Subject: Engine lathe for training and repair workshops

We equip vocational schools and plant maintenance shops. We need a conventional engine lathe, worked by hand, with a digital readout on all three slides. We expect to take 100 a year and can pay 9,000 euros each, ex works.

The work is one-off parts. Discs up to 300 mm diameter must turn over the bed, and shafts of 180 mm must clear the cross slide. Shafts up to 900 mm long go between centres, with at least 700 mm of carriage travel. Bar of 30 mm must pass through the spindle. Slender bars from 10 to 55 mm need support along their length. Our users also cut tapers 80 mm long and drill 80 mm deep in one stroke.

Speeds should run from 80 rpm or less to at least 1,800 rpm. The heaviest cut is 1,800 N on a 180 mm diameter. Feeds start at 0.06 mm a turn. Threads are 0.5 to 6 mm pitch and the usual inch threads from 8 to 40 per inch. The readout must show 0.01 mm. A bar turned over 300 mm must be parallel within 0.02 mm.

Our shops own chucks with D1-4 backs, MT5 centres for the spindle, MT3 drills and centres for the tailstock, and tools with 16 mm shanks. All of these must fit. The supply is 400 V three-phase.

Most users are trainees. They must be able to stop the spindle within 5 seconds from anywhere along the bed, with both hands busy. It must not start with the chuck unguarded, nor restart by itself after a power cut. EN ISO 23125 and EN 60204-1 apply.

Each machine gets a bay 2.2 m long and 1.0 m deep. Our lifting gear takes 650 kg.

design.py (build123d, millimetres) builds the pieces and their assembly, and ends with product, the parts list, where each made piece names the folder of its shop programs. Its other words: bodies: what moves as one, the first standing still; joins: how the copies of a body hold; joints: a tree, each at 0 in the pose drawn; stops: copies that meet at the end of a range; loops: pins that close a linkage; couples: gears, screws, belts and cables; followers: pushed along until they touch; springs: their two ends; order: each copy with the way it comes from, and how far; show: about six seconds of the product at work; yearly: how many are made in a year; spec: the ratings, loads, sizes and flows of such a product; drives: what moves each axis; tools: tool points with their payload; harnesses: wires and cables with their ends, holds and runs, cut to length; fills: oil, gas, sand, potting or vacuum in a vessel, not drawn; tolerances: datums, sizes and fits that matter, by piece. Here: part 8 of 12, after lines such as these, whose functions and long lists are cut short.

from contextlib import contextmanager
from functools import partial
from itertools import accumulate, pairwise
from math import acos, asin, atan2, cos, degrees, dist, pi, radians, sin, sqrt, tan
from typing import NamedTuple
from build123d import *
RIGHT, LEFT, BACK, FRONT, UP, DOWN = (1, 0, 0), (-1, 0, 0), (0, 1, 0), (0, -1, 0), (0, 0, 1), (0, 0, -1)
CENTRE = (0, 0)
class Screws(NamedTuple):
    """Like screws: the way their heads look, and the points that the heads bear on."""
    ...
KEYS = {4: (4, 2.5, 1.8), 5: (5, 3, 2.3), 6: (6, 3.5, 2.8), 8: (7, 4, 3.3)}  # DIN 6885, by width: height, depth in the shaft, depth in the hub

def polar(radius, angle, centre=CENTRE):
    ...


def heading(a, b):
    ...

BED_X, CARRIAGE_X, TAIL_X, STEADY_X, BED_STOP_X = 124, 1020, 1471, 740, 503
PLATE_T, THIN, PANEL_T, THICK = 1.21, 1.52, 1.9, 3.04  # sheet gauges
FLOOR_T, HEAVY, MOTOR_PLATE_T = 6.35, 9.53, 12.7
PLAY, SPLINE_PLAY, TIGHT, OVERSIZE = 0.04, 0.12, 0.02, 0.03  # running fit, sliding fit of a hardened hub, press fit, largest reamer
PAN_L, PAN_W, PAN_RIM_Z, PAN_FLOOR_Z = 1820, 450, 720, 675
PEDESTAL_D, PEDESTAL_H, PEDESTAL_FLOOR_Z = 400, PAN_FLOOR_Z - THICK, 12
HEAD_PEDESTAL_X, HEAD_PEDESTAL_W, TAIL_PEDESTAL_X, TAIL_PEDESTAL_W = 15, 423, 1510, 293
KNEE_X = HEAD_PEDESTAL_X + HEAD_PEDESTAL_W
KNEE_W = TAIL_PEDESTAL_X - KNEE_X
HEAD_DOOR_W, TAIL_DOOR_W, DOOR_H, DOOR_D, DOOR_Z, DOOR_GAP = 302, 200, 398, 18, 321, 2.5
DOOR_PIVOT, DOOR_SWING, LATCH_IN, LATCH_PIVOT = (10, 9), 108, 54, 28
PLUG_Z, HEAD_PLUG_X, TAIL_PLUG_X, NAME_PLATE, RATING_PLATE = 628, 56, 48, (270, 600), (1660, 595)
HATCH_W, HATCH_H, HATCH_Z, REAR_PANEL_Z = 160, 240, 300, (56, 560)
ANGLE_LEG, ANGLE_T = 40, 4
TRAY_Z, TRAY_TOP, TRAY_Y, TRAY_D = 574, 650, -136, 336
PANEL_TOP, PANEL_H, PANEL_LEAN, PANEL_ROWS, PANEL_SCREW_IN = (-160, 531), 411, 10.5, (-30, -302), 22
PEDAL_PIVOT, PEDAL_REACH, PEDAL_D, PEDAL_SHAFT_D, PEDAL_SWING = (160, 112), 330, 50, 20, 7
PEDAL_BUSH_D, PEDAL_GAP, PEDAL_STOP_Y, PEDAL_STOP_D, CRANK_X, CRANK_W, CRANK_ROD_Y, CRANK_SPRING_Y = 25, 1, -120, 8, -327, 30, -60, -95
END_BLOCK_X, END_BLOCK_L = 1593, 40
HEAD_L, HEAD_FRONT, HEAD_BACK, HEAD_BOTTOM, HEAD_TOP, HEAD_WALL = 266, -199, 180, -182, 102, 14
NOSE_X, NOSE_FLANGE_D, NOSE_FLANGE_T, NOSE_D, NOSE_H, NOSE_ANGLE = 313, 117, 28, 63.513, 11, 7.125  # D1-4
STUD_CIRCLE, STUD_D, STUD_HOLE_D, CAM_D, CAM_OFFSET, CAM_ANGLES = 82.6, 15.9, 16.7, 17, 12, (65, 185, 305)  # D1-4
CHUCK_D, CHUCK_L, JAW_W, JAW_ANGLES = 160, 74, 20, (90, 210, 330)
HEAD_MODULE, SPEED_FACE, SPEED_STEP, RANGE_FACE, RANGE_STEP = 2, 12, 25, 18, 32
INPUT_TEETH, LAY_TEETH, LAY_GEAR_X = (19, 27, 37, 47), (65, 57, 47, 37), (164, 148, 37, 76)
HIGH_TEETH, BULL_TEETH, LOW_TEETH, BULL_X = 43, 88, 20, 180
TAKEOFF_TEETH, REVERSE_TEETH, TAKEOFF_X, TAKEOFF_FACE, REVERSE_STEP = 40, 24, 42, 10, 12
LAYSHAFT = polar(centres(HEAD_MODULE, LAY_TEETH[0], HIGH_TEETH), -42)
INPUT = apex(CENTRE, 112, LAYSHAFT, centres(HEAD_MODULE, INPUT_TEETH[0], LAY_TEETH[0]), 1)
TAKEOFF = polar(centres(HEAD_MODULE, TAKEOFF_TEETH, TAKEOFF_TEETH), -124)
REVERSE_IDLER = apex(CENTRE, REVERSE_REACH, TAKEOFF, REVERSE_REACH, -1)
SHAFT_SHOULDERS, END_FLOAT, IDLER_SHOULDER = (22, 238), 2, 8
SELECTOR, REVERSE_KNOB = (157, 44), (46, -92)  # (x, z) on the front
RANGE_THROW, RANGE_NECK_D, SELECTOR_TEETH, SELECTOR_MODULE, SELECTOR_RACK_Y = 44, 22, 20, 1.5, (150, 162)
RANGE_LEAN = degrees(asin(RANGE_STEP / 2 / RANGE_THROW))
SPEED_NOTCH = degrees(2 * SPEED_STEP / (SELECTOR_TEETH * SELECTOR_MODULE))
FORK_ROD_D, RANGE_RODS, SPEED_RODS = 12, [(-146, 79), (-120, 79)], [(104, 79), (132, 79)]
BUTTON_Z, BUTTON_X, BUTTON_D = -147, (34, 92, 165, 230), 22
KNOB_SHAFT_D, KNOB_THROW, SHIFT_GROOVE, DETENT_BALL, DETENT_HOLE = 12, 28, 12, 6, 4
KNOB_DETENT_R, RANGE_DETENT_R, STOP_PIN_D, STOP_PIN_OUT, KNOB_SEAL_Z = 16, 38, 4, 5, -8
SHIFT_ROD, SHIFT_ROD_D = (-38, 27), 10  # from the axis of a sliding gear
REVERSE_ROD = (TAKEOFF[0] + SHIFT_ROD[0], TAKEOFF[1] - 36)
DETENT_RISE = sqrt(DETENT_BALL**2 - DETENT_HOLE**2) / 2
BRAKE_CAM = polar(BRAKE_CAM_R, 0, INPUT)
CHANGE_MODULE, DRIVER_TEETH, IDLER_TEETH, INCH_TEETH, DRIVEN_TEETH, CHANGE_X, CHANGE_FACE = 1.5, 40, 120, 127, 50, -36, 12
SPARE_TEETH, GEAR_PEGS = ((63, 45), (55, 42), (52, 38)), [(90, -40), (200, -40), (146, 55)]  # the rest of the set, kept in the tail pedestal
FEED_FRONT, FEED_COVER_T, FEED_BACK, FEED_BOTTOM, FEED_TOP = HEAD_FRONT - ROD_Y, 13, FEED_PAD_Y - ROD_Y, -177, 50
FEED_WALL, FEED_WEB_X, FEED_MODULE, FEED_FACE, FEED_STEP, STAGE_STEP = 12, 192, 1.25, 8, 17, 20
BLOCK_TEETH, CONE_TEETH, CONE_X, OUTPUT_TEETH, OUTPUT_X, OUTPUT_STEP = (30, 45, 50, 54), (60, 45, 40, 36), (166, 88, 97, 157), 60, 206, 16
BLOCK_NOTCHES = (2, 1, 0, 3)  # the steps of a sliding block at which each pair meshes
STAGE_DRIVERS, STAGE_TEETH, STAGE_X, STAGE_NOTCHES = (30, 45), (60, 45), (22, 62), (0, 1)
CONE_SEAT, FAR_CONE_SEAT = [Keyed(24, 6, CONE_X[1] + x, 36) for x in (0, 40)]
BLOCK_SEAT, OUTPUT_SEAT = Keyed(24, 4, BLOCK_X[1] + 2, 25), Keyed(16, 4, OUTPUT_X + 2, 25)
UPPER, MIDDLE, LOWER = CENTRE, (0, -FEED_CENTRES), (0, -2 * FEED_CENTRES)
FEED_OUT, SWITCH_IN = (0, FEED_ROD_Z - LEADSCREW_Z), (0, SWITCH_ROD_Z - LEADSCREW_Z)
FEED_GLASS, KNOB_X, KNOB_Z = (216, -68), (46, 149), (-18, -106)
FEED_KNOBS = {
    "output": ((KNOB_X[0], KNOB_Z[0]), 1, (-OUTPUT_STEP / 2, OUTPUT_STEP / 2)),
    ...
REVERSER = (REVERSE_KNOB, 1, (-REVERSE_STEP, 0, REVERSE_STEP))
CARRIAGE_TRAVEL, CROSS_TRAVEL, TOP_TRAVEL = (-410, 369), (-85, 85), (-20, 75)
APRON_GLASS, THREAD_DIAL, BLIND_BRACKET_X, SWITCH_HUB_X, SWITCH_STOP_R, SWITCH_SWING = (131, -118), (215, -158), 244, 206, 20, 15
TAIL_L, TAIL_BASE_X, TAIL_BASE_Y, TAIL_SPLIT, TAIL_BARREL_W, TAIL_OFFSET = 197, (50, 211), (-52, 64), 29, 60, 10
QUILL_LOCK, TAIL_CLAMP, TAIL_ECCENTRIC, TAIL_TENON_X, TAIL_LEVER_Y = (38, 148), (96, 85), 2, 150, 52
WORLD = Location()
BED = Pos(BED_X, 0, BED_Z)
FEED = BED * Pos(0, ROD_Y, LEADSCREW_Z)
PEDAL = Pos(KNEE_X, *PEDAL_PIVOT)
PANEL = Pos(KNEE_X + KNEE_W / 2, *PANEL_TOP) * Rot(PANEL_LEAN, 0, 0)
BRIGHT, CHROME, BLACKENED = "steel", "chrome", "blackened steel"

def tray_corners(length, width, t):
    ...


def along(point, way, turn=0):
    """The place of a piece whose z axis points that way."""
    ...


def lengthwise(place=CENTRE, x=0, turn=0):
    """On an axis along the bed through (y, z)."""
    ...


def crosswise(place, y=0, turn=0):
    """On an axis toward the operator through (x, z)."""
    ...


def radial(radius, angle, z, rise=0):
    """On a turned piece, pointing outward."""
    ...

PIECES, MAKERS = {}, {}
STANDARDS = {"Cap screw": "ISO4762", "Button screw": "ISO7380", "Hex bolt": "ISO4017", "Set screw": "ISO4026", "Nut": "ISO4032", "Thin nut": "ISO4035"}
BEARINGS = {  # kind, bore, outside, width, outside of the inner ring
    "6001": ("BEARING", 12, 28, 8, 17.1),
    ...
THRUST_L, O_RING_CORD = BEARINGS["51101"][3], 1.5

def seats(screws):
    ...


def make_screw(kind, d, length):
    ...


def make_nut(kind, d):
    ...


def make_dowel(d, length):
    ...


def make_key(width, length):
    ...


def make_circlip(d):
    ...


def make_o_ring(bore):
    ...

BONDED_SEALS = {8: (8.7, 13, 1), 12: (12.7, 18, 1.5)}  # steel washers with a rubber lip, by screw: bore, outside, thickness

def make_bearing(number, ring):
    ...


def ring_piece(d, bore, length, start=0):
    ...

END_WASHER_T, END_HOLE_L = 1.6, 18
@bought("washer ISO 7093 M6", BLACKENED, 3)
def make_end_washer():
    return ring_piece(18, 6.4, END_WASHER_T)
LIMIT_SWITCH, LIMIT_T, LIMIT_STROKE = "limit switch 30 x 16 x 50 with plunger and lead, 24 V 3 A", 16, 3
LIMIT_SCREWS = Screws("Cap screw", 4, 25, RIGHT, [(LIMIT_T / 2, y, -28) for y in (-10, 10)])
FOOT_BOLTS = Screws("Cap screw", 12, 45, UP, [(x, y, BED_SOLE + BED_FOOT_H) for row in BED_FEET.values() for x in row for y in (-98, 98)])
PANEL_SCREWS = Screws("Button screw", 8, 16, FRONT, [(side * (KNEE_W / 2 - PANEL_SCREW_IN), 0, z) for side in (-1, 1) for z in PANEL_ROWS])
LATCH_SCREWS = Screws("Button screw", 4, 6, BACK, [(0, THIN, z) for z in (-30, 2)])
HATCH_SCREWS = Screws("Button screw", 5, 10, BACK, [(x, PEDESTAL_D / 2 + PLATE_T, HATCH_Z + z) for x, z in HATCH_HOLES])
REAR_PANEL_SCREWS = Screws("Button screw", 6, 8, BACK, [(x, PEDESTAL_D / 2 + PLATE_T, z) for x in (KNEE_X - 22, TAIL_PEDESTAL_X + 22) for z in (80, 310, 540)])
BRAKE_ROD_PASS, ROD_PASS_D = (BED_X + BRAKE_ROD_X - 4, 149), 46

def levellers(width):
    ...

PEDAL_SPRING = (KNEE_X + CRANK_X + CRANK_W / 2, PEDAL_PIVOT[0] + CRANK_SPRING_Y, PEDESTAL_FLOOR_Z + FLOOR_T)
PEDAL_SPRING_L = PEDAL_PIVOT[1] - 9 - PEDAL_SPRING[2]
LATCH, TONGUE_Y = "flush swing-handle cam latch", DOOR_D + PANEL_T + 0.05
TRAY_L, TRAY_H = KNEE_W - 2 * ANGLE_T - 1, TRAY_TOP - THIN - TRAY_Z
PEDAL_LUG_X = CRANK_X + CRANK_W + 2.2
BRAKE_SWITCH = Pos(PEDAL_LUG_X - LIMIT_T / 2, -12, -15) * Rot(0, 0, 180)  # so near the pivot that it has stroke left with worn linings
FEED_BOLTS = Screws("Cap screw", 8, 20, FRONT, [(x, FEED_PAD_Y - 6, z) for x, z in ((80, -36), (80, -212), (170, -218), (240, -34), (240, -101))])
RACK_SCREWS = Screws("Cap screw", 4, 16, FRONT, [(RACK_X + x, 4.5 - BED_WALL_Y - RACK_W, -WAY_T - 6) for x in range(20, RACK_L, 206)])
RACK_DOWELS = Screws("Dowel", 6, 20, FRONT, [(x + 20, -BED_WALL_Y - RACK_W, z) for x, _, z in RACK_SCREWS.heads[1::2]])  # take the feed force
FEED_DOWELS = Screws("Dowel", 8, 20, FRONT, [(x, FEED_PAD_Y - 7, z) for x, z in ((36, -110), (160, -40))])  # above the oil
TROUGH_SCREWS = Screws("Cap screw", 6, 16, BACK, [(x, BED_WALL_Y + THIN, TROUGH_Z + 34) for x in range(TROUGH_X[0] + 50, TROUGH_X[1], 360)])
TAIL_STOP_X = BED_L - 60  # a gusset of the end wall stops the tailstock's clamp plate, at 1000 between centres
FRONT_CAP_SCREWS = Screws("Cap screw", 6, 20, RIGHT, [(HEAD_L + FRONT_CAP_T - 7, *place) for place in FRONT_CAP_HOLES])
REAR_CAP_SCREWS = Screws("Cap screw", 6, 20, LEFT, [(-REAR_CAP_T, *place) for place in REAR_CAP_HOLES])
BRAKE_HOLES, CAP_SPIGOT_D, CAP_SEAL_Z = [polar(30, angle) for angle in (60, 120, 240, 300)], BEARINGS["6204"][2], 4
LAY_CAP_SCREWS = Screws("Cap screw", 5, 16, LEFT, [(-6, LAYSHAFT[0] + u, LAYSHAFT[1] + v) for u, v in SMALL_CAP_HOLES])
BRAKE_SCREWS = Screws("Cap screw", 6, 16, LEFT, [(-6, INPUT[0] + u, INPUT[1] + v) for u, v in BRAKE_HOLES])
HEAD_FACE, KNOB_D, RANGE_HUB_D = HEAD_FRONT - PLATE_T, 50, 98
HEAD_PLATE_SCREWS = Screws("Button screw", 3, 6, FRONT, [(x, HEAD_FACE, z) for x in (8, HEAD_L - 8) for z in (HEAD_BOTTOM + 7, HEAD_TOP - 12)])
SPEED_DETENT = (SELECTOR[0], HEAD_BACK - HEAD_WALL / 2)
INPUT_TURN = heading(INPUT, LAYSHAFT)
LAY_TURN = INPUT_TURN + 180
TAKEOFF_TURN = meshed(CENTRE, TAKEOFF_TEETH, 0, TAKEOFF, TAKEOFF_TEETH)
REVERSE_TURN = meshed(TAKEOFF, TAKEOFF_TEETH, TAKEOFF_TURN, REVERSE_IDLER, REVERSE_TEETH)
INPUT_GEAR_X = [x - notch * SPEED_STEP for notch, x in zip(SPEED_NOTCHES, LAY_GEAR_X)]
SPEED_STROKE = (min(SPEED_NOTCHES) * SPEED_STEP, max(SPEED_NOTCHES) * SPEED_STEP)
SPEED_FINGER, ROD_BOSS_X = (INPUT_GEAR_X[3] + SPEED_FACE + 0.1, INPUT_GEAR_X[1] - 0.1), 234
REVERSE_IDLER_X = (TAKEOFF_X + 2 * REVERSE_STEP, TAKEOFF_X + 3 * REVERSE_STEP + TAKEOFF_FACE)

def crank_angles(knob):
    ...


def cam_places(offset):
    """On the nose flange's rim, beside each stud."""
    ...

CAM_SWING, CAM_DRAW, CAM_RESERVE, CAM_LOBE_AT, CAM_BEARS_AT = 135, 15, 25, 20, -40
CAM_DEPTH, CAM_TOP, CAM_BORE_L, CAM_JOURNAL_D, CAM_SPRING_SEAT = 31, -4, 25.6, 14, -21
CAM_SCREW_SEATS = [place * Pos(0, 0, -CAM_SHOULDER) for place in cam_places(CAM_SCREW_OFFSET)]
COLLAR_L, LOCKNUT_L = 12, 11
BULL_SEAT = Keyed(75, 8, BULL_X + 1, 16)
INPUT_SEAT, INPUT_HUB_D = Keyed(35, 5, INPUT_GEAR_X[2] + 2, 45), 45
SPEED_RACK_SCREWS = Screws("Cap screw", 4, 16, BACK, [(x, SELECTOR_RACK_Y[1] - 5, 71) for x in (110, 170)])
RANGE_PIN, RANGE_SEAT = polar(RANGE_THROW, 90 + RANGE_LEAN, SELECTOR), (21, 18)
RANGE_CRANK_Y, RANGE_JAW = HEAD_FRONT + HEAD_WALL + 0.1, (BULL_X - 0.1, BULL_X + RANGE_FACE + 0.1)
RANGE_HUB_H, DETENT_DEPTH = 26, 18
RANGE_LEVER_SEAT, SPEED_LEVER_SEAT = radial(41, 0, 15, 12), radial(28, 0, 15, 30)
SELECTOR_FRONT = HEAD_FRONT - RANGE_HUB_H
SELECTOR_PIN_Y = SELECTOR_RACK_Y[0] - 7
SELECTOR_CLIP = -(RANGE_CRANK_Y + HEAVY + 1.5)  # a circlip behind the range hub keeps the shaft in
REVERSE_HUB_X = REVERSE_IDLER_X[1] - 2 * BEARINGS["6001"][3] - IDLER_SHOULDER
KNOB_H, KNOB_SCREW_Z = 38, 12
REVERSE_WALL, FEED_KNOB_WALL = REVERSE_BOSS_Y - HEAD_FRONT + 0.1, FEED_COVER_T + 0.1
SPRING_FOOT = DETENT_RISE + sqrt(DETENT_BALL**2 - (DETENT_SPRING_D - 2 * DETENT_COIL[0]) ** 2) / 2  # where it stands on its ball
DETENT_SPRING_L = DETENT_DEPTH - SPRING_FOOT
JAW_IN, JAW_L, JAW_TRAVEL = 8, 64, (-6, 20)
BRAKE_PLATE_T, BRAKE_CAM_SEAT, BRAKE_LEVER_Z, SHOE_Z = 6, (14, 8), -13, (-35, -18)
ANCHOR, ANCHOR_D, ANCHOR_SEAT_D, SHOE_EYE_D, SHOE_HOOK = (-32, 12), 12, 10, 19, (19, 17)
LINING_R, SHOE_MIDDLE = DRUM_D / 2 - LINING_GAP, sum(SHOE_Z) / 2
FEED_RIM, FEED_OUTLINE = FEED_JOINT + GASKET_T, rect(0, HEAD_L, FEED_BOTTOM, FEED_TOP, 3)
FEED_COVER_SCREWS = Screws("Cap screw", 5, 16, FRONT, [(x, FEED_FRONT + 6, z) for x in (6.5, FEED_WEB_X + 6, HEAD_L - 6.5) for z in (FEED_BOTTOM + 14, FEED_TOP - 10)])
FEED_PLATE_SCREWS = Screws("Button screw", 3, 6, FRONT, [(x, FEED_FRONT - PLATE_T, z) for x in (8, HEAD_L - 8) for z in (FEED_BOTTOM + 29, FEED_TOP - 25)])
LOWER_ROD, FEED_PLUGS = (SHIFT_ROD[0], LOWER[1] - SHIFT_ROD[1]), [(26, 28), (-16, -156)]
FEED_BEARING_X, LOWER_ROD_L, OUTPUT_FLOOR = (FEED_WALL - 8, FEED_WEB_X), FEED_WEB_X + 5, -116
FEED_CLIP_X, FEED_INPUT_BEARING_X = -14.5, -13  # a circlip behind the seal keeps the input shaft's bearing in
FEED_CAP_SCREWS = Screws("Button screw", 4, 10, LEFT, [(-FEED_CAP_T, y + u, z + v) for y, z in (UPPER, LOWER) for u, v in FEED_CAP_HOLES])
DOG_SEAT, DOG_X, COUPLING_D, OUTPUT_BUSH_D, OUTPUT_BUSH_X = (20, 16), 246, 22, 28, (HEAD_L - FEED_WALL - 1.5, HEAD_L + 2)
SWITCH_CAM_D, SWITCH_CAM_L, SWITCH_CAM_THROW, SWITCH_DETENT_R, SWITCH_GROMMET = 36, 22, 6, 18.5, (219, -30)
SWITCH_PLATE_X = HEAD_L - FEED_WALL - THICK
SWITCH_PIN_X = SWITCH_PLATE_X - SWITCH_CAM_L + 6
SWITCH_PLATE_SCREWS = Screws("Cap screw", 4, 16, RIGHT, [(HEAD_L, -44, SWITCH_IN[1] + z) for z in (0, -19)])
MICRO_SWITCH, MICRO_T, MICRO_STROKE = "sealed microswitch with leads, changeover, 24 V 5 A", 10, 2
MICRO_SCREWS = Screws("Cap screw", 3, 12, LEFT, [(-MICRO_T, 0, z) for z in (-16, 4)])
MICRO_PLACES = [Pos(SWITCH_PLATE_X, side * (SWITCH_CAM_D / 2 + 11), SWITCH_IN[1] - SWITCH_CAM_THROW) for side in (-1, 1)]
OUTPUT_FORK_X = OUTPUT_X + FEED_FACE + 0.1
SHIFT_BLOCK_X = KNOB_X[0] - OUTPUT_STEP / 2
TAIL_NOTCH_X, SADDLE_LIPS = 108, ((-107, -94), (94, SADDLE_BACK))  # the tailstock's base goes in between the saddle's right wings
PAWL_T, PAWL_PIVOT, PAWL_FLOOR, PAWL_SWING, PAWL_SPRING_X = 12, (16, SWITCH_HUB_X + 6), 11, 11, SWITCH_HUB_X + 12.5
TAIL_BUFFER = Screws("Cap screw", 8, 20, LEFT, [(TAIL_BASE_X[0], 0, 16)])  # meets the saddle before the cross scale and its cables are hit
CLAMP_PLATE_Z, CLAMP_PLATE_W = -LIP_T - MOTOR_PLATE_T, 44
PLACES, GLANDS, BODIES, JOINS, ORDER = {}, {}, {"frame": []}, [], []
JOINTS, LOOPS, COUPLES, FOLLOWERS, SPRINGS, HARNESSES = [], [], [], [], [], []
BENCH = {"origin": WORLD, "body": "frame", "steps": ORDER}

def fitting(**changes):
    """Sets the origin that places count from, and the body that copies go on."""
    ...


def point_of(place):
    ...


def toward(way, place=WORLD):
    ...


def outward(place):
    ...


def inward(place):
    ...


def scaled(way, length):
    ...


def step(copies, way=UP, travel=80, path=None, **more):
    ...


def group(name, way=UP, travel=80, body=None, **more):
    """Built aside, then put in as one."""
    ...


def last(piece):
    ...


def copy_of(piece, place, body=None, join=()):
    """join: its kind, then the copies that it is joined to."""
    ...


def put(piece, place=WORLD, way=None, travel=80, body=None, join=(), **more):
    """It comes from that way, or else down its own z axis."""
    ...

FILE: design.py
def standard(piece, code, maker, *sizes, **more):
    PIECES[piece], MAKERS[piece] = {"bought": code, **more}, partial(maker, *sizes)
    return piece


def screw(kind, d, length):
    return standard(f"{kind} M{d}x{length}", f"{STANDARDS[kind]} M{d}x{length}", make_screw, kind, d, length, **({"finish": "zinc steel"} if kind == "Button screw" else {}))


def nut(d, kind="Nut"):
    return standard(f"{kind} M{d}", f"{STANDARDS[kind]} M{d}", make_nut, kind, d)


def dowel(d, length):
    return standard(f"Dowel {d}x{length}", f"ISO2338 {d}x{length}", make_dowel, d, length)


def fit_key(seat, shaft):
    size = f"{seat.width}x{KEYS[seat.width][0]}x{seat.length}"
    key = standard(f"Key {size}", f"parallel key DIN 6885 {size}", make_key, seat.width, seat.length, finish=BRIGHT, material="steel", grams=round(seat.width**2 * seat.length / 140, 1))
    put(key, shaft * radial(seat.floor, 0, seat.start + seat.length / 2), travel=10)


def fit_circlip(d, place, shaft, way=None, travel=20):
    clip = standard(f"Circlip {d}", f"circlip DIN 471 {d}", make_circlip, d, finish=BLACKENED, material="spring steel", grams=round(d**2 / 250, 1), flexible=True)
    put(clip, place, way, travel, join=("snap", shaft))


def fit_o_ring(d, place, way=None):
    size = f"{d - 2 * O_RING_CORD:g}x{O_RING_CORD}"
    put(standard(f"O-ring {size}", f"ORING {size}", make_o_ring, d - 2 * O_RING_CORD, finish="black rubber", material="rubber NBR"), place, way)


def put_all(piece, places, travel=40, **more):
    copies = [copy_of(piece, place, **more) for place in places]
    step(copies, outward(places[0]), travel)
    return copies


def fasten(screws, at=WORLD):
    return put_all(screw(*screws[:3]), [at * seat for seat in seats(screws)], screws.length + 12)


def fasten_sealed(screws, at):
    """Screws that pass out of an oil bath, each with a bonded seal under its head."""
    bore, d, t = BONDED_SEALS[screws.d]
    seal = standard(f"Bonded seal M{screws.d}", f"bonded seal washer {bore}x{d}x{t}, steel and NBR", ring_piece, d, bore, t, finish="zinc steel", material="steel", grams=round(d * t / 20, 1))
    put_all(seal, [at * seat for seat in seats(screws)])
    fasten(screws, at * Pos(scaled(screws.way, t)))


def drive_dowels(dowels, seat, at=WORLD):
    put_all(dowel(dowels.d, dowels.length), [at * place * Pos(0, 0, -dowels.length) for place in seats(dowels)], 110, join=("press", seat))


def put_sealed(piece, place, sealer, corners, welded=None, **way):
    """A folded tray, what is welded to it, and then the sealer in its corners."""
    host = put(piece, place)
    if welded:
        put(*welded, join=("weld", host))
    for corner in corners:
        put(sealer, place * corner, join=("glue", host), **way)


def fit_sight_glass(place):
    step([copy_of(part, place) for part in ("Sight glass", "Sight window")], outward(place))


def fit_limit_switch(place, plunger="frame", pressed=0, **way_in):
    step([copy_of("Limit switch", place * Pos(0, 0, pressed)), copy_of("Limit plunger", place, plunger)], LEFT, **way_in)


def fasten_each(screws, aside, at=WORLD):
    """One at a time, where they can't come straight; aside gives each head's way out."""
    for head in screws.heads:
        put(screw(*screws[:3]), at * along(head, screws.way), path=[toward(leg, at) for leg in (scaled(screws.way, screws.length + 1), *aside(*head))])


def put_nuts(screws, grip, path=None):
    for seat in seats(screws):
        put(nut(screws.d), seat * along((0, 0, -grip), DOWN), travel=30, path=path)


def bearing(number, place, inner, outer, way=None, fits=()):
    """inner, outer: the bodies that carry its rings; fits: the shaft and the housing that they are pressed to."""
    kind, bore, outside, width, _ = BEARINGS[number]
    more = {} if kind == "BEARING" else {"finish": BRIGHT, "material": "steel", "grams": round((outside**2 - bore**2) * width / 450)}
    rings = [standard(f"Bearing {number} {ring}", f"{kind} {number}", make_bearing, number, ring, **more) for ring in ("inner", "outer")]
    step([copy_of(ring, place, body) for ring, body in zip(rings, (inner, outer))], way or outward(place), 60)
    JOINS.extend([last(ring), seat + "-1", "press"] for ring, seat in zip(rings, fits))


def fit_idler_bearings(place, *fits):
    spacer = place * Pos(0, 0, BEARINGS["6001"][3])
    bearing("6001", place, "frame", BENCH["body"], inward(place), fits)
    put("Bearing spacer", spacer, body="frame")
    bearing("6001", spacer * Pos(0, 0, IDLER_SHOULDER), "frame", BENCH["body"], outward(place), fits)


def joint(kind, name, on, place, span=None, **more):
    """Moves the body of the same name about, or along, the z axis of the place."""
    axis = toward(outward(place), BENCH["origin"])
    JOINTS.append({"name": name, "type": kind, "on": on, "moves": name, "at": point_of(place), "axis": axis, **({"range": sorted(span)} if span else {}), **more})


hinge, slide = partial(joint, "hinge"), partial(joint, "slide")


def couple(follows, drive, ratio, follower, driver, **more):
    COUPLES.append({"follows": follows, "drive": drive, "ratio": ratio, "between": [follower, driver], **more})


def follower(name, piece, cam, way):
    FOLLOWERS.append({"joint": name, "between": [piece, cam], "toward": way})


def pinned(first, second, place, slot_way=None):
    """A pin of the second body, in a hole or a straight slot of the first."""
    slotted = {"type": "slot", "along": toward(slot_way, BENCH["origin"])} if slot_way else {}
    LOOPS.append({"between": [first, second], "at": point_of(place), "axis": toward(outward(place), BENCH["origin"]), **slotted})


def sprung(copy, first, second, place, length):
    SPRINGS.append({"copy": copy, "from": [first, point_of(place)], "to": [second, point_of(place * Pos(0, 0, length))]})


def shaft_end(place):
    put("End washer", place)
    put(screw("Cap screw", 6, 16), place * Pos(0, 0, END_WASHER_T))


def cross_pin(d, length, place, hub, **more):
    """Through the middle of a shaft, along the z axis of the place."""
    return put(dowel(d, length), place * Pos(0, 0, -length / 2), join=("press", hub), **more)


def placed(piece):
    shape = MAKERS[piece]()
    return [place * shape for place in PLACES[piece]]


# ======== Assembly

# For the whole travel the steady comes off, the bed stop goes to the headstock and the tool is drawn back.
BED_CLEARED = {"steady clamp": 90, "steady": 700, "bed stop": BED_X + HEAD_L - BED_STOP_X, "cross slide": CROSS_TRAVEL[0]}
TAIL_TRAVEL = (CARRIAGE_X + CARRIAGE_TRAVEL[0] + TAIL_NOTCH_X + TAIL_BUFFER.d - TAIL_X - TAIL_BASE_X[0], BED_X + TAIL_STOP_X - CLAMP_PLATE_W / 2 - TAIL_X - TAIL_CLAMP[0])


def fit_pedestal(end, width, door_w, side):
    """side."""
    door, latch = f"{end.lower()} door", f"{end.lower()} latch"
    face = Pos(width / 2, -PEDESTAL_D / 2, DOOR_Z)
    pivot, at_latch = face * Pos(side * (door_w / 2 - DOOR_PIVOT[0]), DOOR_PIVOT[1]), face * Pos(-side * (door_w / 2 - LATCH_IN), 0)
    spindle = at_latch * along((0, TONGUE_Y, LATCH_PIVOT), BACK, 90 + 90 * side)
    front = put(f"{end} pedestal front")
    floor = put(f"{end} pedestal floor", Pos(0, 0, PEDESTAL_FLOOR_Z), DOWN, join=("weld", front))
    top = put(f"{end} pedestal top", Pos(0, 0, PEDESTAL_H - HEAVY), join=("weld", front))
    lugs = [put("Hinge lug", pivot * Pos(0, 0, z), BACK, join=("weld", front)) for z in (-DOOR_H / 2 - FLOOR_T, DOOR_H / 2 + 0.3)]
    put("Striker", face * Pos(-side * door_w / 2, 0, LATCH_PIVOT) * Rot(0, 90 + 90 * side, 0), BACK, join=("weld", front))
    fasten(Screws("Hex bolt", 12, 70, UP, [(x, y, 70) for x, y in levellers(width)]))
    put(f"{end} pedestal back", way=LEFT, travel=width + 20, join=("weld", front, floor, top))
    with group(door, FRONT, body=door):
        put(f"{end} door", face * along((0, 0, 0), BACK))
        step([copy_of("Latch case", at_latch), copy_of("Latch handle", at_latch, latch)], FRONT)
        fasten(LATCH_SCREWS, at_latch)
    put("Latch tongue", spindle, body=latch, path=by_hatch(spindle, width))
    for lug, way in zip(lugs, (DOWN, UP)):
        pin = pivot * along(scaled(way, DOOR_H / 2 - 12), way)
        put(dowel(6, 20), pin, join=("press", lug), path=by_hatch(pin, width))
    hinge(door, "frame", pivot * along((0, 0, 0), (0, 0, side)), (0, DOOR_SWING), after={latch: 90}, holds_by="hand")
    hinge(latch, door, spindle, (0, 90), holds_by=[last("Latch handle"), last("Latch case")])


def by_hatch(place, width, lift=20):
    """The way out through the hatch in a pedestal's back."""
    free = (place * Pos(0, 0, lift)).position
    return [scaled(outward(place), lift), (0, -free.Y, 0), (width / 2 - free.X, 0, HATCH_Z - free.Z), (0, PEDESTAL_D, 0)]


def stow_change_gears():
    for peg, stack in zip(GEAR_PEGS, SPARE_TEETH):
        under = "Tail pedestal floor-1"
        for k, teeth in enumerate(stack):
            seat = Pos(*peg, PEDESTAL_FLOOR_Z + FLOOR_T + 2 * k * CHANGE_FACE)
            under = put(f"Change gear {teeth}", seat * along((0, 0, CHANGE_X + CHANGE_FACE), DOWN), join=("rests", under), path=by_hatch(seat, TAIL_PEDESTAL_W, 90))


def fit_stand():
    arm_x = PEDAL_GAP + 2
    with fitting(origin=Pos(HEAD_PEDESTAL_X, 0)):
        fit_pedestal("Head", HEAD_PEDESTAL_W, HEAD_DOOR_W, -1)
        on_pedal, seat = Pos(HEAD_PEDESTAL_W, *PEDAL_PIVOT), Pos(PEDAL_SPRING) * Pos(-HEAD_PEDESTAL_X, 0)
        for piece, place, join in (
            ("Pedal lug", on_pedal * lengthwise(x=PEDAL_LUG_X), ("weld", "Head pedestal back-1")),
            ("Pedal bush", on_pedal * along((PEDAL_LUG_X, 0, 0), LEFT), ("press", "Pedal lug-1")),
            (screw("Button screw", 8, 16), seat, ()),  # its head centres the spring
            ("Pedal spring", seat, ()),
        ):
            put(piece, place, join=join, path=by_hatch(place, HEAD_PEDESTAL_W))
        switch = on_pedal * BRAKE_SWITCH
        way_in = [(-30, 0, 0), (0, 0, HATCH_Z - PEDAL_PIVOT[1]), (100, 0, 0), (0, 150, 0)]
        fit_limit_switch(switch, "brake switch", path=way_in)
        fasten_each(LIMIT_SCREWS, lambda *head: [toward(leg, switch.inverse()) for leg in way_in[1:]], switch)
        slide("brake switch", "frame", switch, (-LIMIT_STROKE, 0))
        follower("brake switch", last("Limit plunger"), "Pedal crank-1", 1)
        put("Pedal crank", on_pedal * Pos(CRANK_X, 0), body="pedal", path=by_hatch(on_pedal * Pos(CRANK_X, 0), HEAD_PEDESTAL_W))
        sprung("Pedal spring-1", "frame", "pedal", seat, PEDAL_SPRING_L)
    with fitting(origin=PEDAL):
        put("Pedal bush", lengthwise(), join=("press", "Head pedestal front-1"))
        with fitting(body="pedal"):
            with group("pedal", RIGHT, 400):
                shaft = put("Pedal shaft", lengthwise())
                arms = [put("Pedal arm", lengthwise(x=x), way, 400, join=("weld", shaft)) for x, way in ((arm_x, LEFT), (KNEE_W - arm_x - HEAVY, RIGHT))]
                put("Pedal bar", lengthwise((-PEDAL_REACH, 0), arm_x + HEAVY), FRONT, join=("weld", *arms))
                put(dowel(PEDAL_STOP_D, 20), lengthwise((PEDAL_STOP_Y, 0), -7.5), LEFT, join=("press", arms[0]))
            cross_pin(6, 30, Pos(CRANK_X + CRANK_W / 2, 0), "Pedal crank-1", path=[(0, 0, HATCH_Z - PEDAL_PIVOT[1]), (100, 0, 0), (0, 100, 0)])
        hinge("pedal", "frame", lengthwise(), (0, PEDAL_SWING))
    with fitting(origin=Pos(TAIL_PEDESTAL_X, 0)), group("tail pedestal", RIGHT):
        fit_pedestal("Tail", TAIL_PEDESTAL_W, TAIL_DOOR_W, 1)
        put("Pedal bush", along((0, *PEDAL_PIVOT), LEFT), join=("press", "Tail pedestal back-1"))
        for peg in [Pos(*place, PEDESTAL_FLOOR_Z) for place in GEAR_PEGS]:
            put(dowel(8, 60), peg, join=("press", "Tail pedestal floor-1"), path=by_hatch(peg, TAIL_PEDESTAL_W))
    for side, wall in ((-1, "Head pedestal front-1"), (1, "Tail pedestal back-1")):
        put("Tray rail", crosswise((KNEE_X + (1 + side) * KNEE_W / 2, TRAY_Z - ANGLE_T), TRAY_Y + TRAY_D / 2 - 2, 45 + 45 * side), UP, 200, join=("weld", wall))
        put("Panel bracket", PANEL * Pos(side * KNEE_W / 2, PANEL_T, sum(PANEL_ROWS) / 2) * Rot(0, 90 + 90 * side, 0), BACK, 400, join=("weld", wall))
    put("Front panel", PANEL, path=[(0, -20, 0), (0, 0, 30), (0, -200, 0)])
    fasten(PANEL_SCREWS, PANEL)
    put("Rear panel", way=BACK)
    fasten(REAR_PANEL_SCREWS)
    with fitting(origin=Pos(TAIL_PEDESTAL_X, 0)):
        stow_change_gears()
    for middle in (HEAD_PEDESTAL_X + HEAD_PEDESTAL_W / 2, TAIL_PEDESTAL_X + TAIL_PEDESTAL_W / 2):
        put("Hatch cover", along((middle, PEDESTAL_D / 2, HATCH_Z), BACK))
        fasten(HATCH_SCREWS, Pos(middle, 0))
    for end, plug_x, plate, place in (("Head", HEAD_PEDESTAL_X + HEAD_PLUG_X, "Name plate", NAME_PLATE), ("Tail", TAIL_PEDESTAL_X + TAIL_PLUG_X, "Rating plate", RATING_PLATE)):
        put("Blanking plug", crosswise((plug_x, PLUG_Z), -PEDESTAL_D / 2), join=("press", f"{end} pedestal front-1"))
        put(plate, crosswise(place, -PEDESTAL_D / 2), join=("glue", f"{end} pedestal front-1"))
    put_sealed("Pan", Pos(PAN_L / 2, 0, PEDESTAL_H), "Pan sealer", tray_corners(PAN_L, PAN_W, THICK), ("Pan collar", Pos(*BRAKE_ROD_PASS, PAN_FLOOR_Z)), travel=80)
    with fitting(origin=Pos(KNEE_X + KNEE_W / 2, TRAY_Y)), group("chip tray", FRONT, 450, "chip tray"):
        put_sealed("Chip tray", Pos(0, TRAY_D / 2, TRAY_Z), "Seam sealer", tray_corners(TRAY_L, TRAY_D, THIN), ("Tray front", Pos(0, 0, TRAY_TOP), FRONT), in_place="poured")
        slide("chip tray", "frame", crosswise((0, TRAY_Z)), (0, TRAY_D + 10), comes_out=True)


def fit_bed():
    put("Bed", travel=300)
    fasten_each(FOOT_BOLTS, lambda x, y, z: [(0, y / 2, 0), (0, 0, 300)])
    put("Rack", way=FRONT)
    fasten(RACK_SCREWS)
    drive_dowels(RACK_DOWELS, "Bed-1")
    put("Cable trough", way=BACK)
    fasten(TROUGH_SCREWS)


def fit_detent(name, on, place, seat, way, sunk=0):
    """A sprung ball that stands on the place, and drops into the holes of seat; sunk: how far the place lies under their mouths."""
    parts = [("Detent spring", SPRING_FOOT, on), ("Detent ball", DETENT_RISE, name)]
    for piece, z, body in parts if way == DOWN else parts[::-1]:
        put(piece, place * Pos(0, 0, z), toward(way, place), 60, body)
    slide(name, on, place * Pos(0, 0, DETENT_RISE), (0, DETENT_BALL / 2 - DETENT_RISE + sunk))
    follower(name, last("Detent ball"), seat, -1)
    sprung(last("Detent spring"), name, on, place * Pos(0, 0, SPRING_FOOT), DETENT_SPRING_L)
    return [last("Detent ball"), seat]


def fit_crank(name, piece, knob, face, wall):
    place = crosswise(knob[0], face, crank_angles(knob)[0])
    pin = place * Pos(KNOB_THROW, 0, -wall - 10.5)
    with group(name + " crank", BACK, wall + 26, name + " knob"):
        shaft = put(piece, place)
        fit_o_ring(KNOB_SHAFT_D, place * Pos(0, 0, KNOB_SEAL_Z))
        arm = put("Crank arm", place * Pos(0, 0, -wall - FLOOR_T), BACK, join=("press", shaft))
        put(dowel(8, 10), pin, BACK, join=("press", arm))
    pinned(name + " fork", name + " knob", pin * Pos(0, 0, 2), UP)


def shifted(name, gear, shaft, groove, rod, stroke, guide="frame"):
    """A fork on its rod carries a gear along its shaft; groove: the point of the gear's axis that it holds."""
    slide(name + " fork", guide, lengthwise(rod, groove[0]), stroke if guide == "frame" else (stroke[0] - OUTPUT_STEP, stroke[1]))
    slide(gear, shaft, along(groove, RIGHT), stroke)
    pinned(name + " fork", gear, along(groove, FRONT), UP)


def fit_fork(name, piece, knob, gear, shaft, axis, rod, guide="frame", **way_in):
    x, places = knob[0][0] + knob[2][0], knob[2]
    put(piece, Pos(x, *axis) * Rot(0, 0 if rod[1] > axis[1] else 180, 0), FRONT, body=name + " fork", **way_in)
    shifted(name, gear, shaft, (x, *axis), rod, (min(places) - places[0], max(places) - places[0]), guide)


def fit_knob(name, knob, face, wall):
    angles = crank_angles(knob)
    place = crosswise(knob[0], face, angles[0])
    with group(name, FRONT, body=name):
        put("Selector knob", place)
        put(dowel(STOP_PIN_D, 12), place * Pos(-KNOB_DETENT_R, 0, -STOP_PIN_OUT), BACK, join=("press", last("Selector knob")))
        detent = fit_detent(name + " ball", name, place * Pos(KNOB_DETENT_R, 0), wall, DOWN)
    put(screw("Set screw", 6, 10), place * radial(KNOB_D / 2 - 10, 180, KNOB_SCREW_Z), travel=25, body=name)
    hinge(name, "frame", place, (min(angles) - angles[0], max(angles) - angles[0]), holds_by=detent)


def out_of_mesh(x):
    return [(x, 0, 0), (0, -110, 0)]


def fit_spindle_switches():
    rod = lengthwise(SWITCH_IN, SWITCH_PLATE_X)
    with group("spindle switches", FRONT, 120):
        plate = put("Switch plate", rod)
        for name, place, way in zip(("forward switch", "backward switch"), MICRO_PLACES, (BACK, FRONT)):
            pin = place * along((-MICRO_T / 2, 11 * way[1], 0), way)
            step([copy_of("Microswitch", place), copy_of("Microswitch pin", pin, name)], LEFT)
            fasten(MICRO_SCREWS, place)
            slide(name, "frame", pin, (-MICRO_STROKE, 0))
            follower(name, last("Microswitch pin"), "Switch cam-1", 1)
        detent = fit_detent("switch ball", "switch rod", rod * along((0, -SWITCH_DETENT_R, 0), DOWN), plate, UP)
        put("Switch cam", rod * Pos(0, -SWITCH_CAM_THROW), LEFT, body="switch rod")
    fasten(SWITCH_PLATE_SCREWS)
    put("Grommet", along((*SWITCH_GROMMET, FEED_BOTTOM), DOWN), travel=12, join=("press", "Feed box-1"))
    hinge("switch rod", "frame", lengthwise(SWITCH_IN, END_BLOCK_X), (-SWITCH_SWING, SWITCH_SWING), after={"switch gate": PAWL_SWING}, holds_by=detent)


def fit_feed_box():
    put("Feed box", way=FRONT)
    fasten_sealed(FEED_BOLTS, FEED.inverse() * BED)
    drive_dowels(FEED_DOWELS, "Bed-1", FEED.inverse() * BED)
    fit_spindle_switches()
    upper, middle, lower, out = lengthwise(UPPER, 0, 90), lengthwise(MIDDLE, 0, -90), lengthwise(LOWER, 0, 90), lengthwise(FEED_OUT, 0, 90)
    for name, piece, place in (("upper shaft", "Upper feed shaft", upper), ("feed input", "Feed input shaft", middle), ("lower shaft", "Lower feed shaft", lower)):
        bearing("6001", place * Pos(0, 0, FEED_BEARING_X[1]), name, "frame", LEFT, (piece, "Feed box"))
        hinge(name, "frame", place)
    with group("cone", FRONT, body="cone"):
        sleeve = put("Cone sleeve", middle)
        fit_key(CONE_SEAT, middle)
        fit_key(FAR_CONE_SEAT, middle)
        for teeth in sorted(CONE_TEETH[1:]):
            put(f"Cone gear {teeth}", middle, LEFT, 120, join=("press", sleeve))
    hinge("cone", "frame", middle * Pos(0, 0, CONE_X[2]))
    for name, place, notches in (("upper", upper, BLOCK_NOTCHES[3]), ("lower", lower, BLOCK_NOTCHES[0])):
        place *= Pos(0, 0, notches * FEED_STEP)
        with group(name + " block", body=name + " block", path=out_of_mesh(-FEED_STEP / 2)):
            sleeve = put("Block sleeve", place)
            fit_key(BLOCK_SEAT, place)
            put("Block double gear", place, LEFT, join=("press", sleeve))
    stage_gears = [put(f"Stage gear {teeth}", middle, FRONT, body="feed input") for teeth in STAGE_DRIVERS]
    put("Stage block", lower, body="stage block", path=out_of_mesh(STAGE_STEP / 2))
    put_all("Output bush", [upper, out], join=("press", "Feed box-1"))
    put("Feed rod gear", out, FRONT, body="feed rod")
    with group("feed rod coupling", RIGHT, body="feed rod"):
        put("Feed rod coupling", out, join=("press", "Feed rod gear-1"))
        fit_o_ring(COUPLING_D, out * Pos(0, 0, sum(OUTPUT_BUSH_X) / 2), LEFT)
        fit_key(OUTPUT_SEAT, out)
    put("Output gear", upper, body="output gear", path=out_of_mesh(FEED_FACE + 1))
    with group("leadscrew coupling", RIGHT, body="leadscrew"):
        put("Leadscrew coupling", upper)
        fit_o_ring(COUPLING_D, upper * Pos(0, 0, sum(OUTPUT_BUSH_X) / 2), LEFT)
    put("Feed input shaft", middle, LEFT, 260, "feed input", ("press", *stage_gears))
    bearing("6001", middle * Pos(0, 0, FEED_INPUT_BEARING_X), "feed input", "frame", LEFT, ("Feed input shaft", "Feed box"))
    put("Bore circlip", middle * Pos(0, 0, FEED_CLIP_X), LEFT, 50, join=("snap", "Feed box-1"))
    put("Shaft seal", middle * Pos(0, 0, -22), LEFT, join=("press", "Feed box-1"))
    for name, place in (("Upper", upper), ("Lower", lower)):
        put(name + " feed shaft", place, LEFT, 280, name.lower() + " shaft")
        bearing("6001", place * Pos(0, 0, FEED_BEARING_X[0]), name.lower() + " shaft", "frame", LEFT, (name + " feed shaft", "Feed box"))
    for shaft in (UPPER, LOWER):
        put("Feed cap", lengthwise(shaft), LEFT)
    fasten(FEED_CAP_SCREWS)
    fit_fork("upper", "Block fork", FEED_KNOBS["upper"], "upper block", "upper shaft", UPPER, SHIFT_ROD, "output fork")
    fit_fork("lower", "Block fork", FEED_KNOBS["lower"], "lower block", "lower shaft", LOWER, LOWER_ROD)
    fit_fork("stage", "Stage fork", FEED_KNOBS["stage"], "stage block", "lower shaft", LOWER, LOWER_ROD)
    put("Lower rod", lengthwise(LOWER_ROD), LEFT, 260, join=("press", "Feed box-1"))
    with fitting(body="output fork"):
        fork = put("Output fork", lengthwise(UPPER, OUTPUT_FORK_X, heading(UPPER, SHIFT_ROD)), path=[(0, *polar(4, heading(UPPER, SHIFT_ROD))), (0, -80, 0)])
        put("Shift block", Pos(SHIFT_BLOCK_X, *SHIFT_ROD), FRONT)
        put("Shift rod", lengthwise(SHIFT_ROD), LEFT, 260, join=("press", fork))
        put(screw("Set screw", 6, 10), crosswise((SHIFT_BLOCK_X, SHIFT_ROD[1]), SHIFT_ROD[0] - SHIFT_ROD_D / 2 - 10))
    shifted("output", "output gear", "upper shaft", (OUTPUT_FORK_X + HEAVY / 2, *UPPER), SHIFT_ROD, (0, OUTPUT_STEP))
    put_all("Oil plug", [along((0, *place), LEFT) for place in FEED_PLUGS])
    couple("lower shaft", "feed input", -STAGE_DRIVERS[0] / STAGE_TEETH[0], "Stage block-1", stage_gears[0])
    couple("cone", "lower shaft", -BLOCK_TEETH[0] / CONE_TEETH[0], "Cone sleeve-1", "Block sleeve-2")
    couple("upper shaft", "cone", -CONE_TEETH[3] / BLOCK_TEETH[3], "Block sleeve-1", "Cone gear 36-1")
    couple("feed rod", "upper shaft", -1, "Feed rod gear-1", "Output gear-1")


def fit_feed_cover():
    cross_pin(4, 24, crosswise((SWITCH_PIN_X, SWITCH_IN[1])), "Switch cam-1", body="switch rod")
    put("Feed gasket", crosswise(CENTRE, FEED_RIM))
    with group("feed cover", FRONT):
        cover = put("Feed cover")
        for name, knob in FEED_KNOBS.items():
            fit_crank(name, "Feed crank", knob, FEED_FRONT, FEED_KNOB_WALL)
    fasten(FEED_COVER_SCREWS)
    for name, knob in FEED_KNOBS.items():
        fit_knob(name + " knob", knob, FEED_FRONT, cover)
    fit_sight_glass(crosswise(FEED_GLASS, FEED_FRONT))
    put("Feed plate", crosswise(CENTRE, FEED_FRONT))
    fasten(FEED_PLATE_SCREWS)


def fit_feed_takeoff():
    shaft, idler = lengthwise(TAKEOFF, 0, TAKEOFF_TURN), lengthwise(REVERSE_IDLER, 0, REVERSE_TURN)
    fit_crank("reverse", "Reverse crank", REVERSER, HEAD_FRONT, REVERSE_WALL)
    bearing("6001", shaft * Pos(0, 0, 14), "takeoff", "frame", RIGHT, ("Takeoff shaft", "Headstock"))
    with group("takeoff gear", path=[(0, 8, 0), (REVERSE_STEP, 0, 0), (0, 92, 0), (0, 0, 240)]):
        put("Takeoff gear", shaft, body="takeoff gear")
        fit_fork("reverse", "Reverse fork", REVERSER, "takeoff gear", "takeoff", TAKEOFF, REVERSE_ROD)
    put("Lower rod", lengthwise(REVERSE_ROD), LEFT, 260, join=("press", "Headstock-1"))
    put("Takeoff shaft", shaft, travel=140, body="takeoff")
    bearing("6001", shaft * Pos(0, 0, -14), "takeoff", "frame", LEFT, ("Takeoff shaft", "Headstock"))
    put("Shaft seal", shaft * Pos(0, 0, -22), LEFT, join=("press", "Headstock-1"))
    put("Reverse stud", idler, join=("press", "Headstock-1"))
    with group("reverse idler", RIGHT, body="reverse idler"):
        put("Reverse idler", idler)
        fit_idler_bearings(idler * Pos(0, 0, REVERSE_HUB_X), "Reverse stud", "Reverse idler")
    shaft_end(idler * Pos(0, 0, REVERSE_IDLER_X[1]))
    hinge("takeoff", "frame", shaft)
    hinge("reverse idler", "frame", idler * Pos(0, 0, REVERSE_IDLER_X[0]))
    couple("takeoff", "spindle", -1, "Takeoff gear-1", "Spindle feed gear-1")
    couple("reverse idler", "spindle", -TAKEOFF_TEETH / REVERSE_TEETH, "Reverse idler-1", "Spindle feed gear-1")


def fit_gear_shafts():
    lay, drive = lengthwise(LAYSHAFT, 0, LAY_TURN), lengthwise(INPUT, 0, INPUT_TURN)
    shafts = {"layshaft": lay, "input shaft": drive}
    for name, place in shafts.items():
        put("Bearing spring", place * along((0, 0, HEAD_L - HEAD_WALL + END_FLOAT), DOWN), travel=60)
        bearing("6204", place * Pos(0, 0, SHAFT_SHOULDERS[1]), name, "frame", LEFT, (name.capitalize(), "Headstock"))
    for gear, x in (("Low pinion", -10), ("Lay gear 47", 10)):
        put(gear, lay, path=[(x, 0, 0), (0, 0, 260)], body="layshaft")
    for gear in ("Lay gear 37", "Lay gear 57", "Lay gear 65"):
        put(gear, lay, UP, 260, "layshaft")
    with group("input block", body="input block", path=[(SPEED_STEP / 2, 0, 0), (0, 0, 200)]):
        sleeve = put("Input sleeve", drive)
        fit_key(INPUT_SEAT, drive)
        for gear in ("Input gear 27", "Input gear 47", "Input gear 37"):
            put(gear, drive, LEFT, 120, join=("press", sleeve))
        fit_circlip(INPUT_SEAT.d, drive * along((0, 0, INPUT_GEAR_X[2]), DOWN), sleeve)
    for name, place in shafts.items():
        put(name.capitalize(), place, LEFT, 320, name)
        bearing("6204", place * Pos(0, 0, SHAFT_SHOULDERS[0] - 14), name, "frame", LEFT, (name.capitalize(), "Headstock"))
        hinge(name, "frame", place)
    with group("layshaft cap", LEFT):
        put("Layshaft cap", lengthwise(LAYSHAFT))
        fit_o_ring(CAP_SPIGOT_D, lengthwise(LAYSHAFT, CAP_SEAL_Z))
    fasten(LAY_CAP_SCREWS)
    couple("layshaft", "spindle", -HIGH_TEETH / LAY_TEETH[0], "Lay gear 65-1", "High gear-1")
    couple("input shaft", "layshaft", -LAY_TEETH[3] / INPUT_TEETH[3], "Input gear 47-1", "Lay gear 37-1")


def fit_brake():
    drum, cam = lengthwise(INPUT), lengthwise(BRAKE_CAM)
    shoes = {"upper shoe": 1, "lower shoe": -1}
    with group("brake plate", LEFT, 120):
        plate = put("Brake plate", drum)
        fit_o_ring(CAP_SPIGOT_D, drum * Pos(0, 0, CAP_SEAL_Z))
        put("Input seal", drum * Pos(0, 0, -BRAKE_PLATE_T), LEFT, join=("press", plate))
        pins = [put("Anchor pin", drum * Pos(ANCHOR[0], side * ANCHOR[1]), LEFT, join=("press", plate)) for side in shoes.values()]
        put("Brake cam", cam, body="brake lever")
        put("Brake lever", cam * Pos(0, 0, BRAKE_LEVER_Z), LEFT, body="brake lever", join=("press", "Brake cam-1"))
    fasten(BRAKE_SCREWS)
    for (name, side), pin in zip(shoes.items(), pins):
        shoe = drum * Pos(0, 0, SHOE_MIDDLE) * Rot(90 - 90 * side, 0, 0)
        put("Brake shoe", shoe, LEFT, body=name)
        fit_circlip(ANCHOR_D, drum * along((ANCHOR[0], side * ANCHOR[1], SHOE_Z[0] - 0.1), DOWN), pin)
        hinge(name, "frame", shoe * Pos(*ANCHOR), (0, 1))
        follower(name, last("Brake shoe"), "Brake cam-1", -1)
    spring = drum * along((SHOE_HOOK[0], 0, SHOE_MIDDLE), FRONT)
    sprung(put("Shoe spring", spring, LEFT), *shoes, spring * Pos(0, 0, -SHOE_HOOK[1]), 2 * SHOE_HOOK[1])
    hinge("brake lever", "frame", cam)

def fit_spindle():
    axis = lengthwise()
    put("Spindle feed gear", axis, body="spindle", path=[(TAKEOFF_FACE + 1, 0, 0), (0, 0, 200)])
    with group("range block", body="range block", path=[(SPEED_FACE + 1, 0, 0), (0, 0, 220)]):
        put("High gear", axis)
        fit_key(BULL_SEAT, axis)
        put("Bull gear", axis, join=("press", "High gear-1"))
        fit_circlip(BULL_SEAT.d, lengthwise(x=BULL_X + RANGE_FACE), "High gear-1")
    with group("spindle", RIGHT, 400, "spindle"):
        put("Spindle", axis, join=("press", "Spindle feed gear-1"))
        put("Front cap", lengthwise(x=HEAD_L), LEFT, 400, "frame")
        bearing("30212", lengthwise(x=HEAD_L - BEARINGS["30212"][3]), "spindle", "frame", LEFT, ("Spindle", "Headstock"))
    fasten(FRONT_CAP_SCREWS)
    bearing("30210", axis, "spindle", "frame", LEFT, ("Spindle", "Headstock"))
    put("Spindle collar", axis, LEFT, 120, "spindle")
    put("Rear cap", axis, LEFT, 120)
    fasten(REAR_CAP_SCREWS)
    for k in (1, 2):
        put("Locknut", lengthwise(x=-COLLAR_L - k * LOCKNUT_L), LEFT, 120, "spindle")
    hinge("spindle", "frame", axis)


def fit_chuck():
    nose, jaws = lengthwise(x=NOSE_X), []
    for k, angle in enumerate(JAW_ANGLES, 1):
        jaws.append(copy_of("Chuck jaw", nose * Rot(0, 0, angle), f"jaw {k}"))
        slide(f"jaw {k}", "spindle", nose * radial(JAW_IN + JAW_L / 2, angle, CHUCK_L - 16), JAW_TRAVEL, holds_by=[jaws[-1], "Chuck-1"])
    with fitting(body="spindle"):
        step([copy_of("Chuck", nose), *jaws], RIGHT)
        for k, (cam, seat) in enumerate(zip(cam_places(CAM_OFFSET), CAM_SCREW_SEATS), 1):
            foot = lengthwise() * cam * Pos(0, 0, CAM_SPRING_SEAT - DETENT_SPRING_L)
            sprung(put("Detent spring", foot, travel=50), "spindle", f"nose cam {k}", foot, DETENT_SPRING_L)
            put("Nose cam", lengthwise() * cam * Rot(0, 0, CAM_SWING), travel=50, body=f"nose cam {k}")
            put(screw("Button screw", 6, 8), lengthwise() * seat, travel=40)
            hinge(f"nose cam {k}", "spindle", lengthwise() * cam, (-CAM_DRAW, CAM_SWING), holds_by=[last("Nose cam"), "Chuck-1"])


def fit_buttons():
    places = [crosswise((x, BUTTON_Z), HEAD_FACE) for x in BUTTON_X]
    put("Pilot lamp", places[0])
    for place, device, mover, name in zip(places[1:], ("Selector switch", "Stop button", "Jog button"), ("Selector switch grip", "Stop mushroom", "Jog cap"), ("lamp switch", "stop", "jog")):
        step([copy_of(device, place), copy_of(mover, place, name)], FRONT)
        joint("hinge" if name == "lamp switch" else "slide", name, "frame", place, (-90, 0) if name == "lamp switch" else (-4, 0), holds_by=[last(mover), last(device)])
    put_all("Ring nut", [place * along((0, 0, -PLATE_T), DOWN) for place in places], 60)


def fit_selectors():
    hub, shaft = crosswise(SELECTOR, HEAD_FRONT, 90 + RANGE_LEAN), crosswise(SELECTOR, 0, 270)
    with group("headstock plate", FRONT):
        put("Headstock plate", crosswise(CENTRE, HEAD_FRONT))
        fit_buttons()
    fasten(HEAD_PLATE_SCREWS)
    fit_knob("reverse knob", REVERSER, HEAD_FRONT, "Headstock-1")
    with group("range crank", UP, 120, "range lever"):
        crank = put("Range crank", crosswise(SELECTOR, RANGE_CRANK_Y + HEAVY, 90 + RANGE_LEAN))
        put(dowel(8, 20), crosswise(RANGE_PIN, RANGE_CRANK_Y + 20.5), BACK, join=("press", crank))
    with group("range hub", FRONT, body="range lever"):
        put("Range hub", hub, join=("press", crank))
        fit_o_ring(RANGE_NECK_D, hub * Pos(0, 0, KNOB_SEAL_Z), BACK)
        put("Long lever", hub * RANGE_LEVER_SEAT)
        put(dowel(STOP_PIN_D, 12), hub * Pos(RANGE_DETENT_R, 0, -STOP_PIN_OUT), BACK, join=("press", "Range hub-1"))
        detent = fit_detent("range ball", "range lever", hub * Pos(-RANGE_DETENT_R, 0), "Headstock-1", DOWN)
    hinge("range lever", "frame", hub, (-2 * RANGE_LEAN, 0), holds_by=detent)
    with fitting(body="speed lever"):
        put("Selector pinion", shaft, UP, 120)
        with group("selector shaft", FRONT, 450):
            put("Selector shaft", shaft)
            fit_o_ring(KNOB_SHAFT_D, shaft * Pos(0, 0, -HEAD_FACE))
        fit_circlip(KNOB_SHAFT_D, shaft * Pos(0, 0, SELECTOR_CLIP), "Selector shaft-1", UP, 80)
        cross_pin(4, 24, Pos(SELECTOR[0], SELECTOR_PIN_Y, SELECTOR[1]), "Selector pinion-1")
        put("Speed hub", shaft * Pos(0, 0, 0.1 - SELECTOR_FRONT), join=("press", "Selector shaft-1"))
        put("Short lever", shaft * Pos(0, 0, 0.1 - SELECTOR_FRONT) * SPEED_LEVER_SEAT)
    notch = Pos(*SPEED_DETENT, SELECTOR[1] + (KNOB_SHAFT_D - PLAY) / 2)
    hinge("speed lever", "frame", shaft, [-x * SPEED_NOTCH / SPEED_STEP for x in SPEED_STROKE], holds_by=fit_detent("speed ball", "frame", notch, "Selector shaft-1", UP))
    put(screw("Set screw", 8, 8), notch * Pos(0, 0, DETENT_DEPTH + 8))
    put("Range fork", travel=150, body="range fork")
    with group("speed fork", UP, 150, "speed fork"):
        put("Speed fork")
        put("Speed rack", way=BACK)
        fasten(SPEED_RACK_SCREWS)
    for rod in RANGE_RODS + SPEED_RODS:
        put("Fork rod", lengthwise(rod), LEFT, 350, join=("press", "Headstock-1"))
    shifted("range", "range block", "spindle", (BULL_X + RANGE_FACE / 2, 0, 0), RANGE_RODS[0], (0, RANGE_STEP))
    shifted("speed", "input block", "input shaft", (sum(SPEED_FINGER) / 2, *INPUT), SPEED_RODS[0], SPEED_STROKE)
    pinned("range fork", "range lever", crosswise(RANGE_PIN, RANGE_CRANK_Y + 15), UP)
    couple("speed lever", "speed fork", -SPEED_NOTCH / SPEED_STEP, "Selector pinion-1", "Speed rack-1")
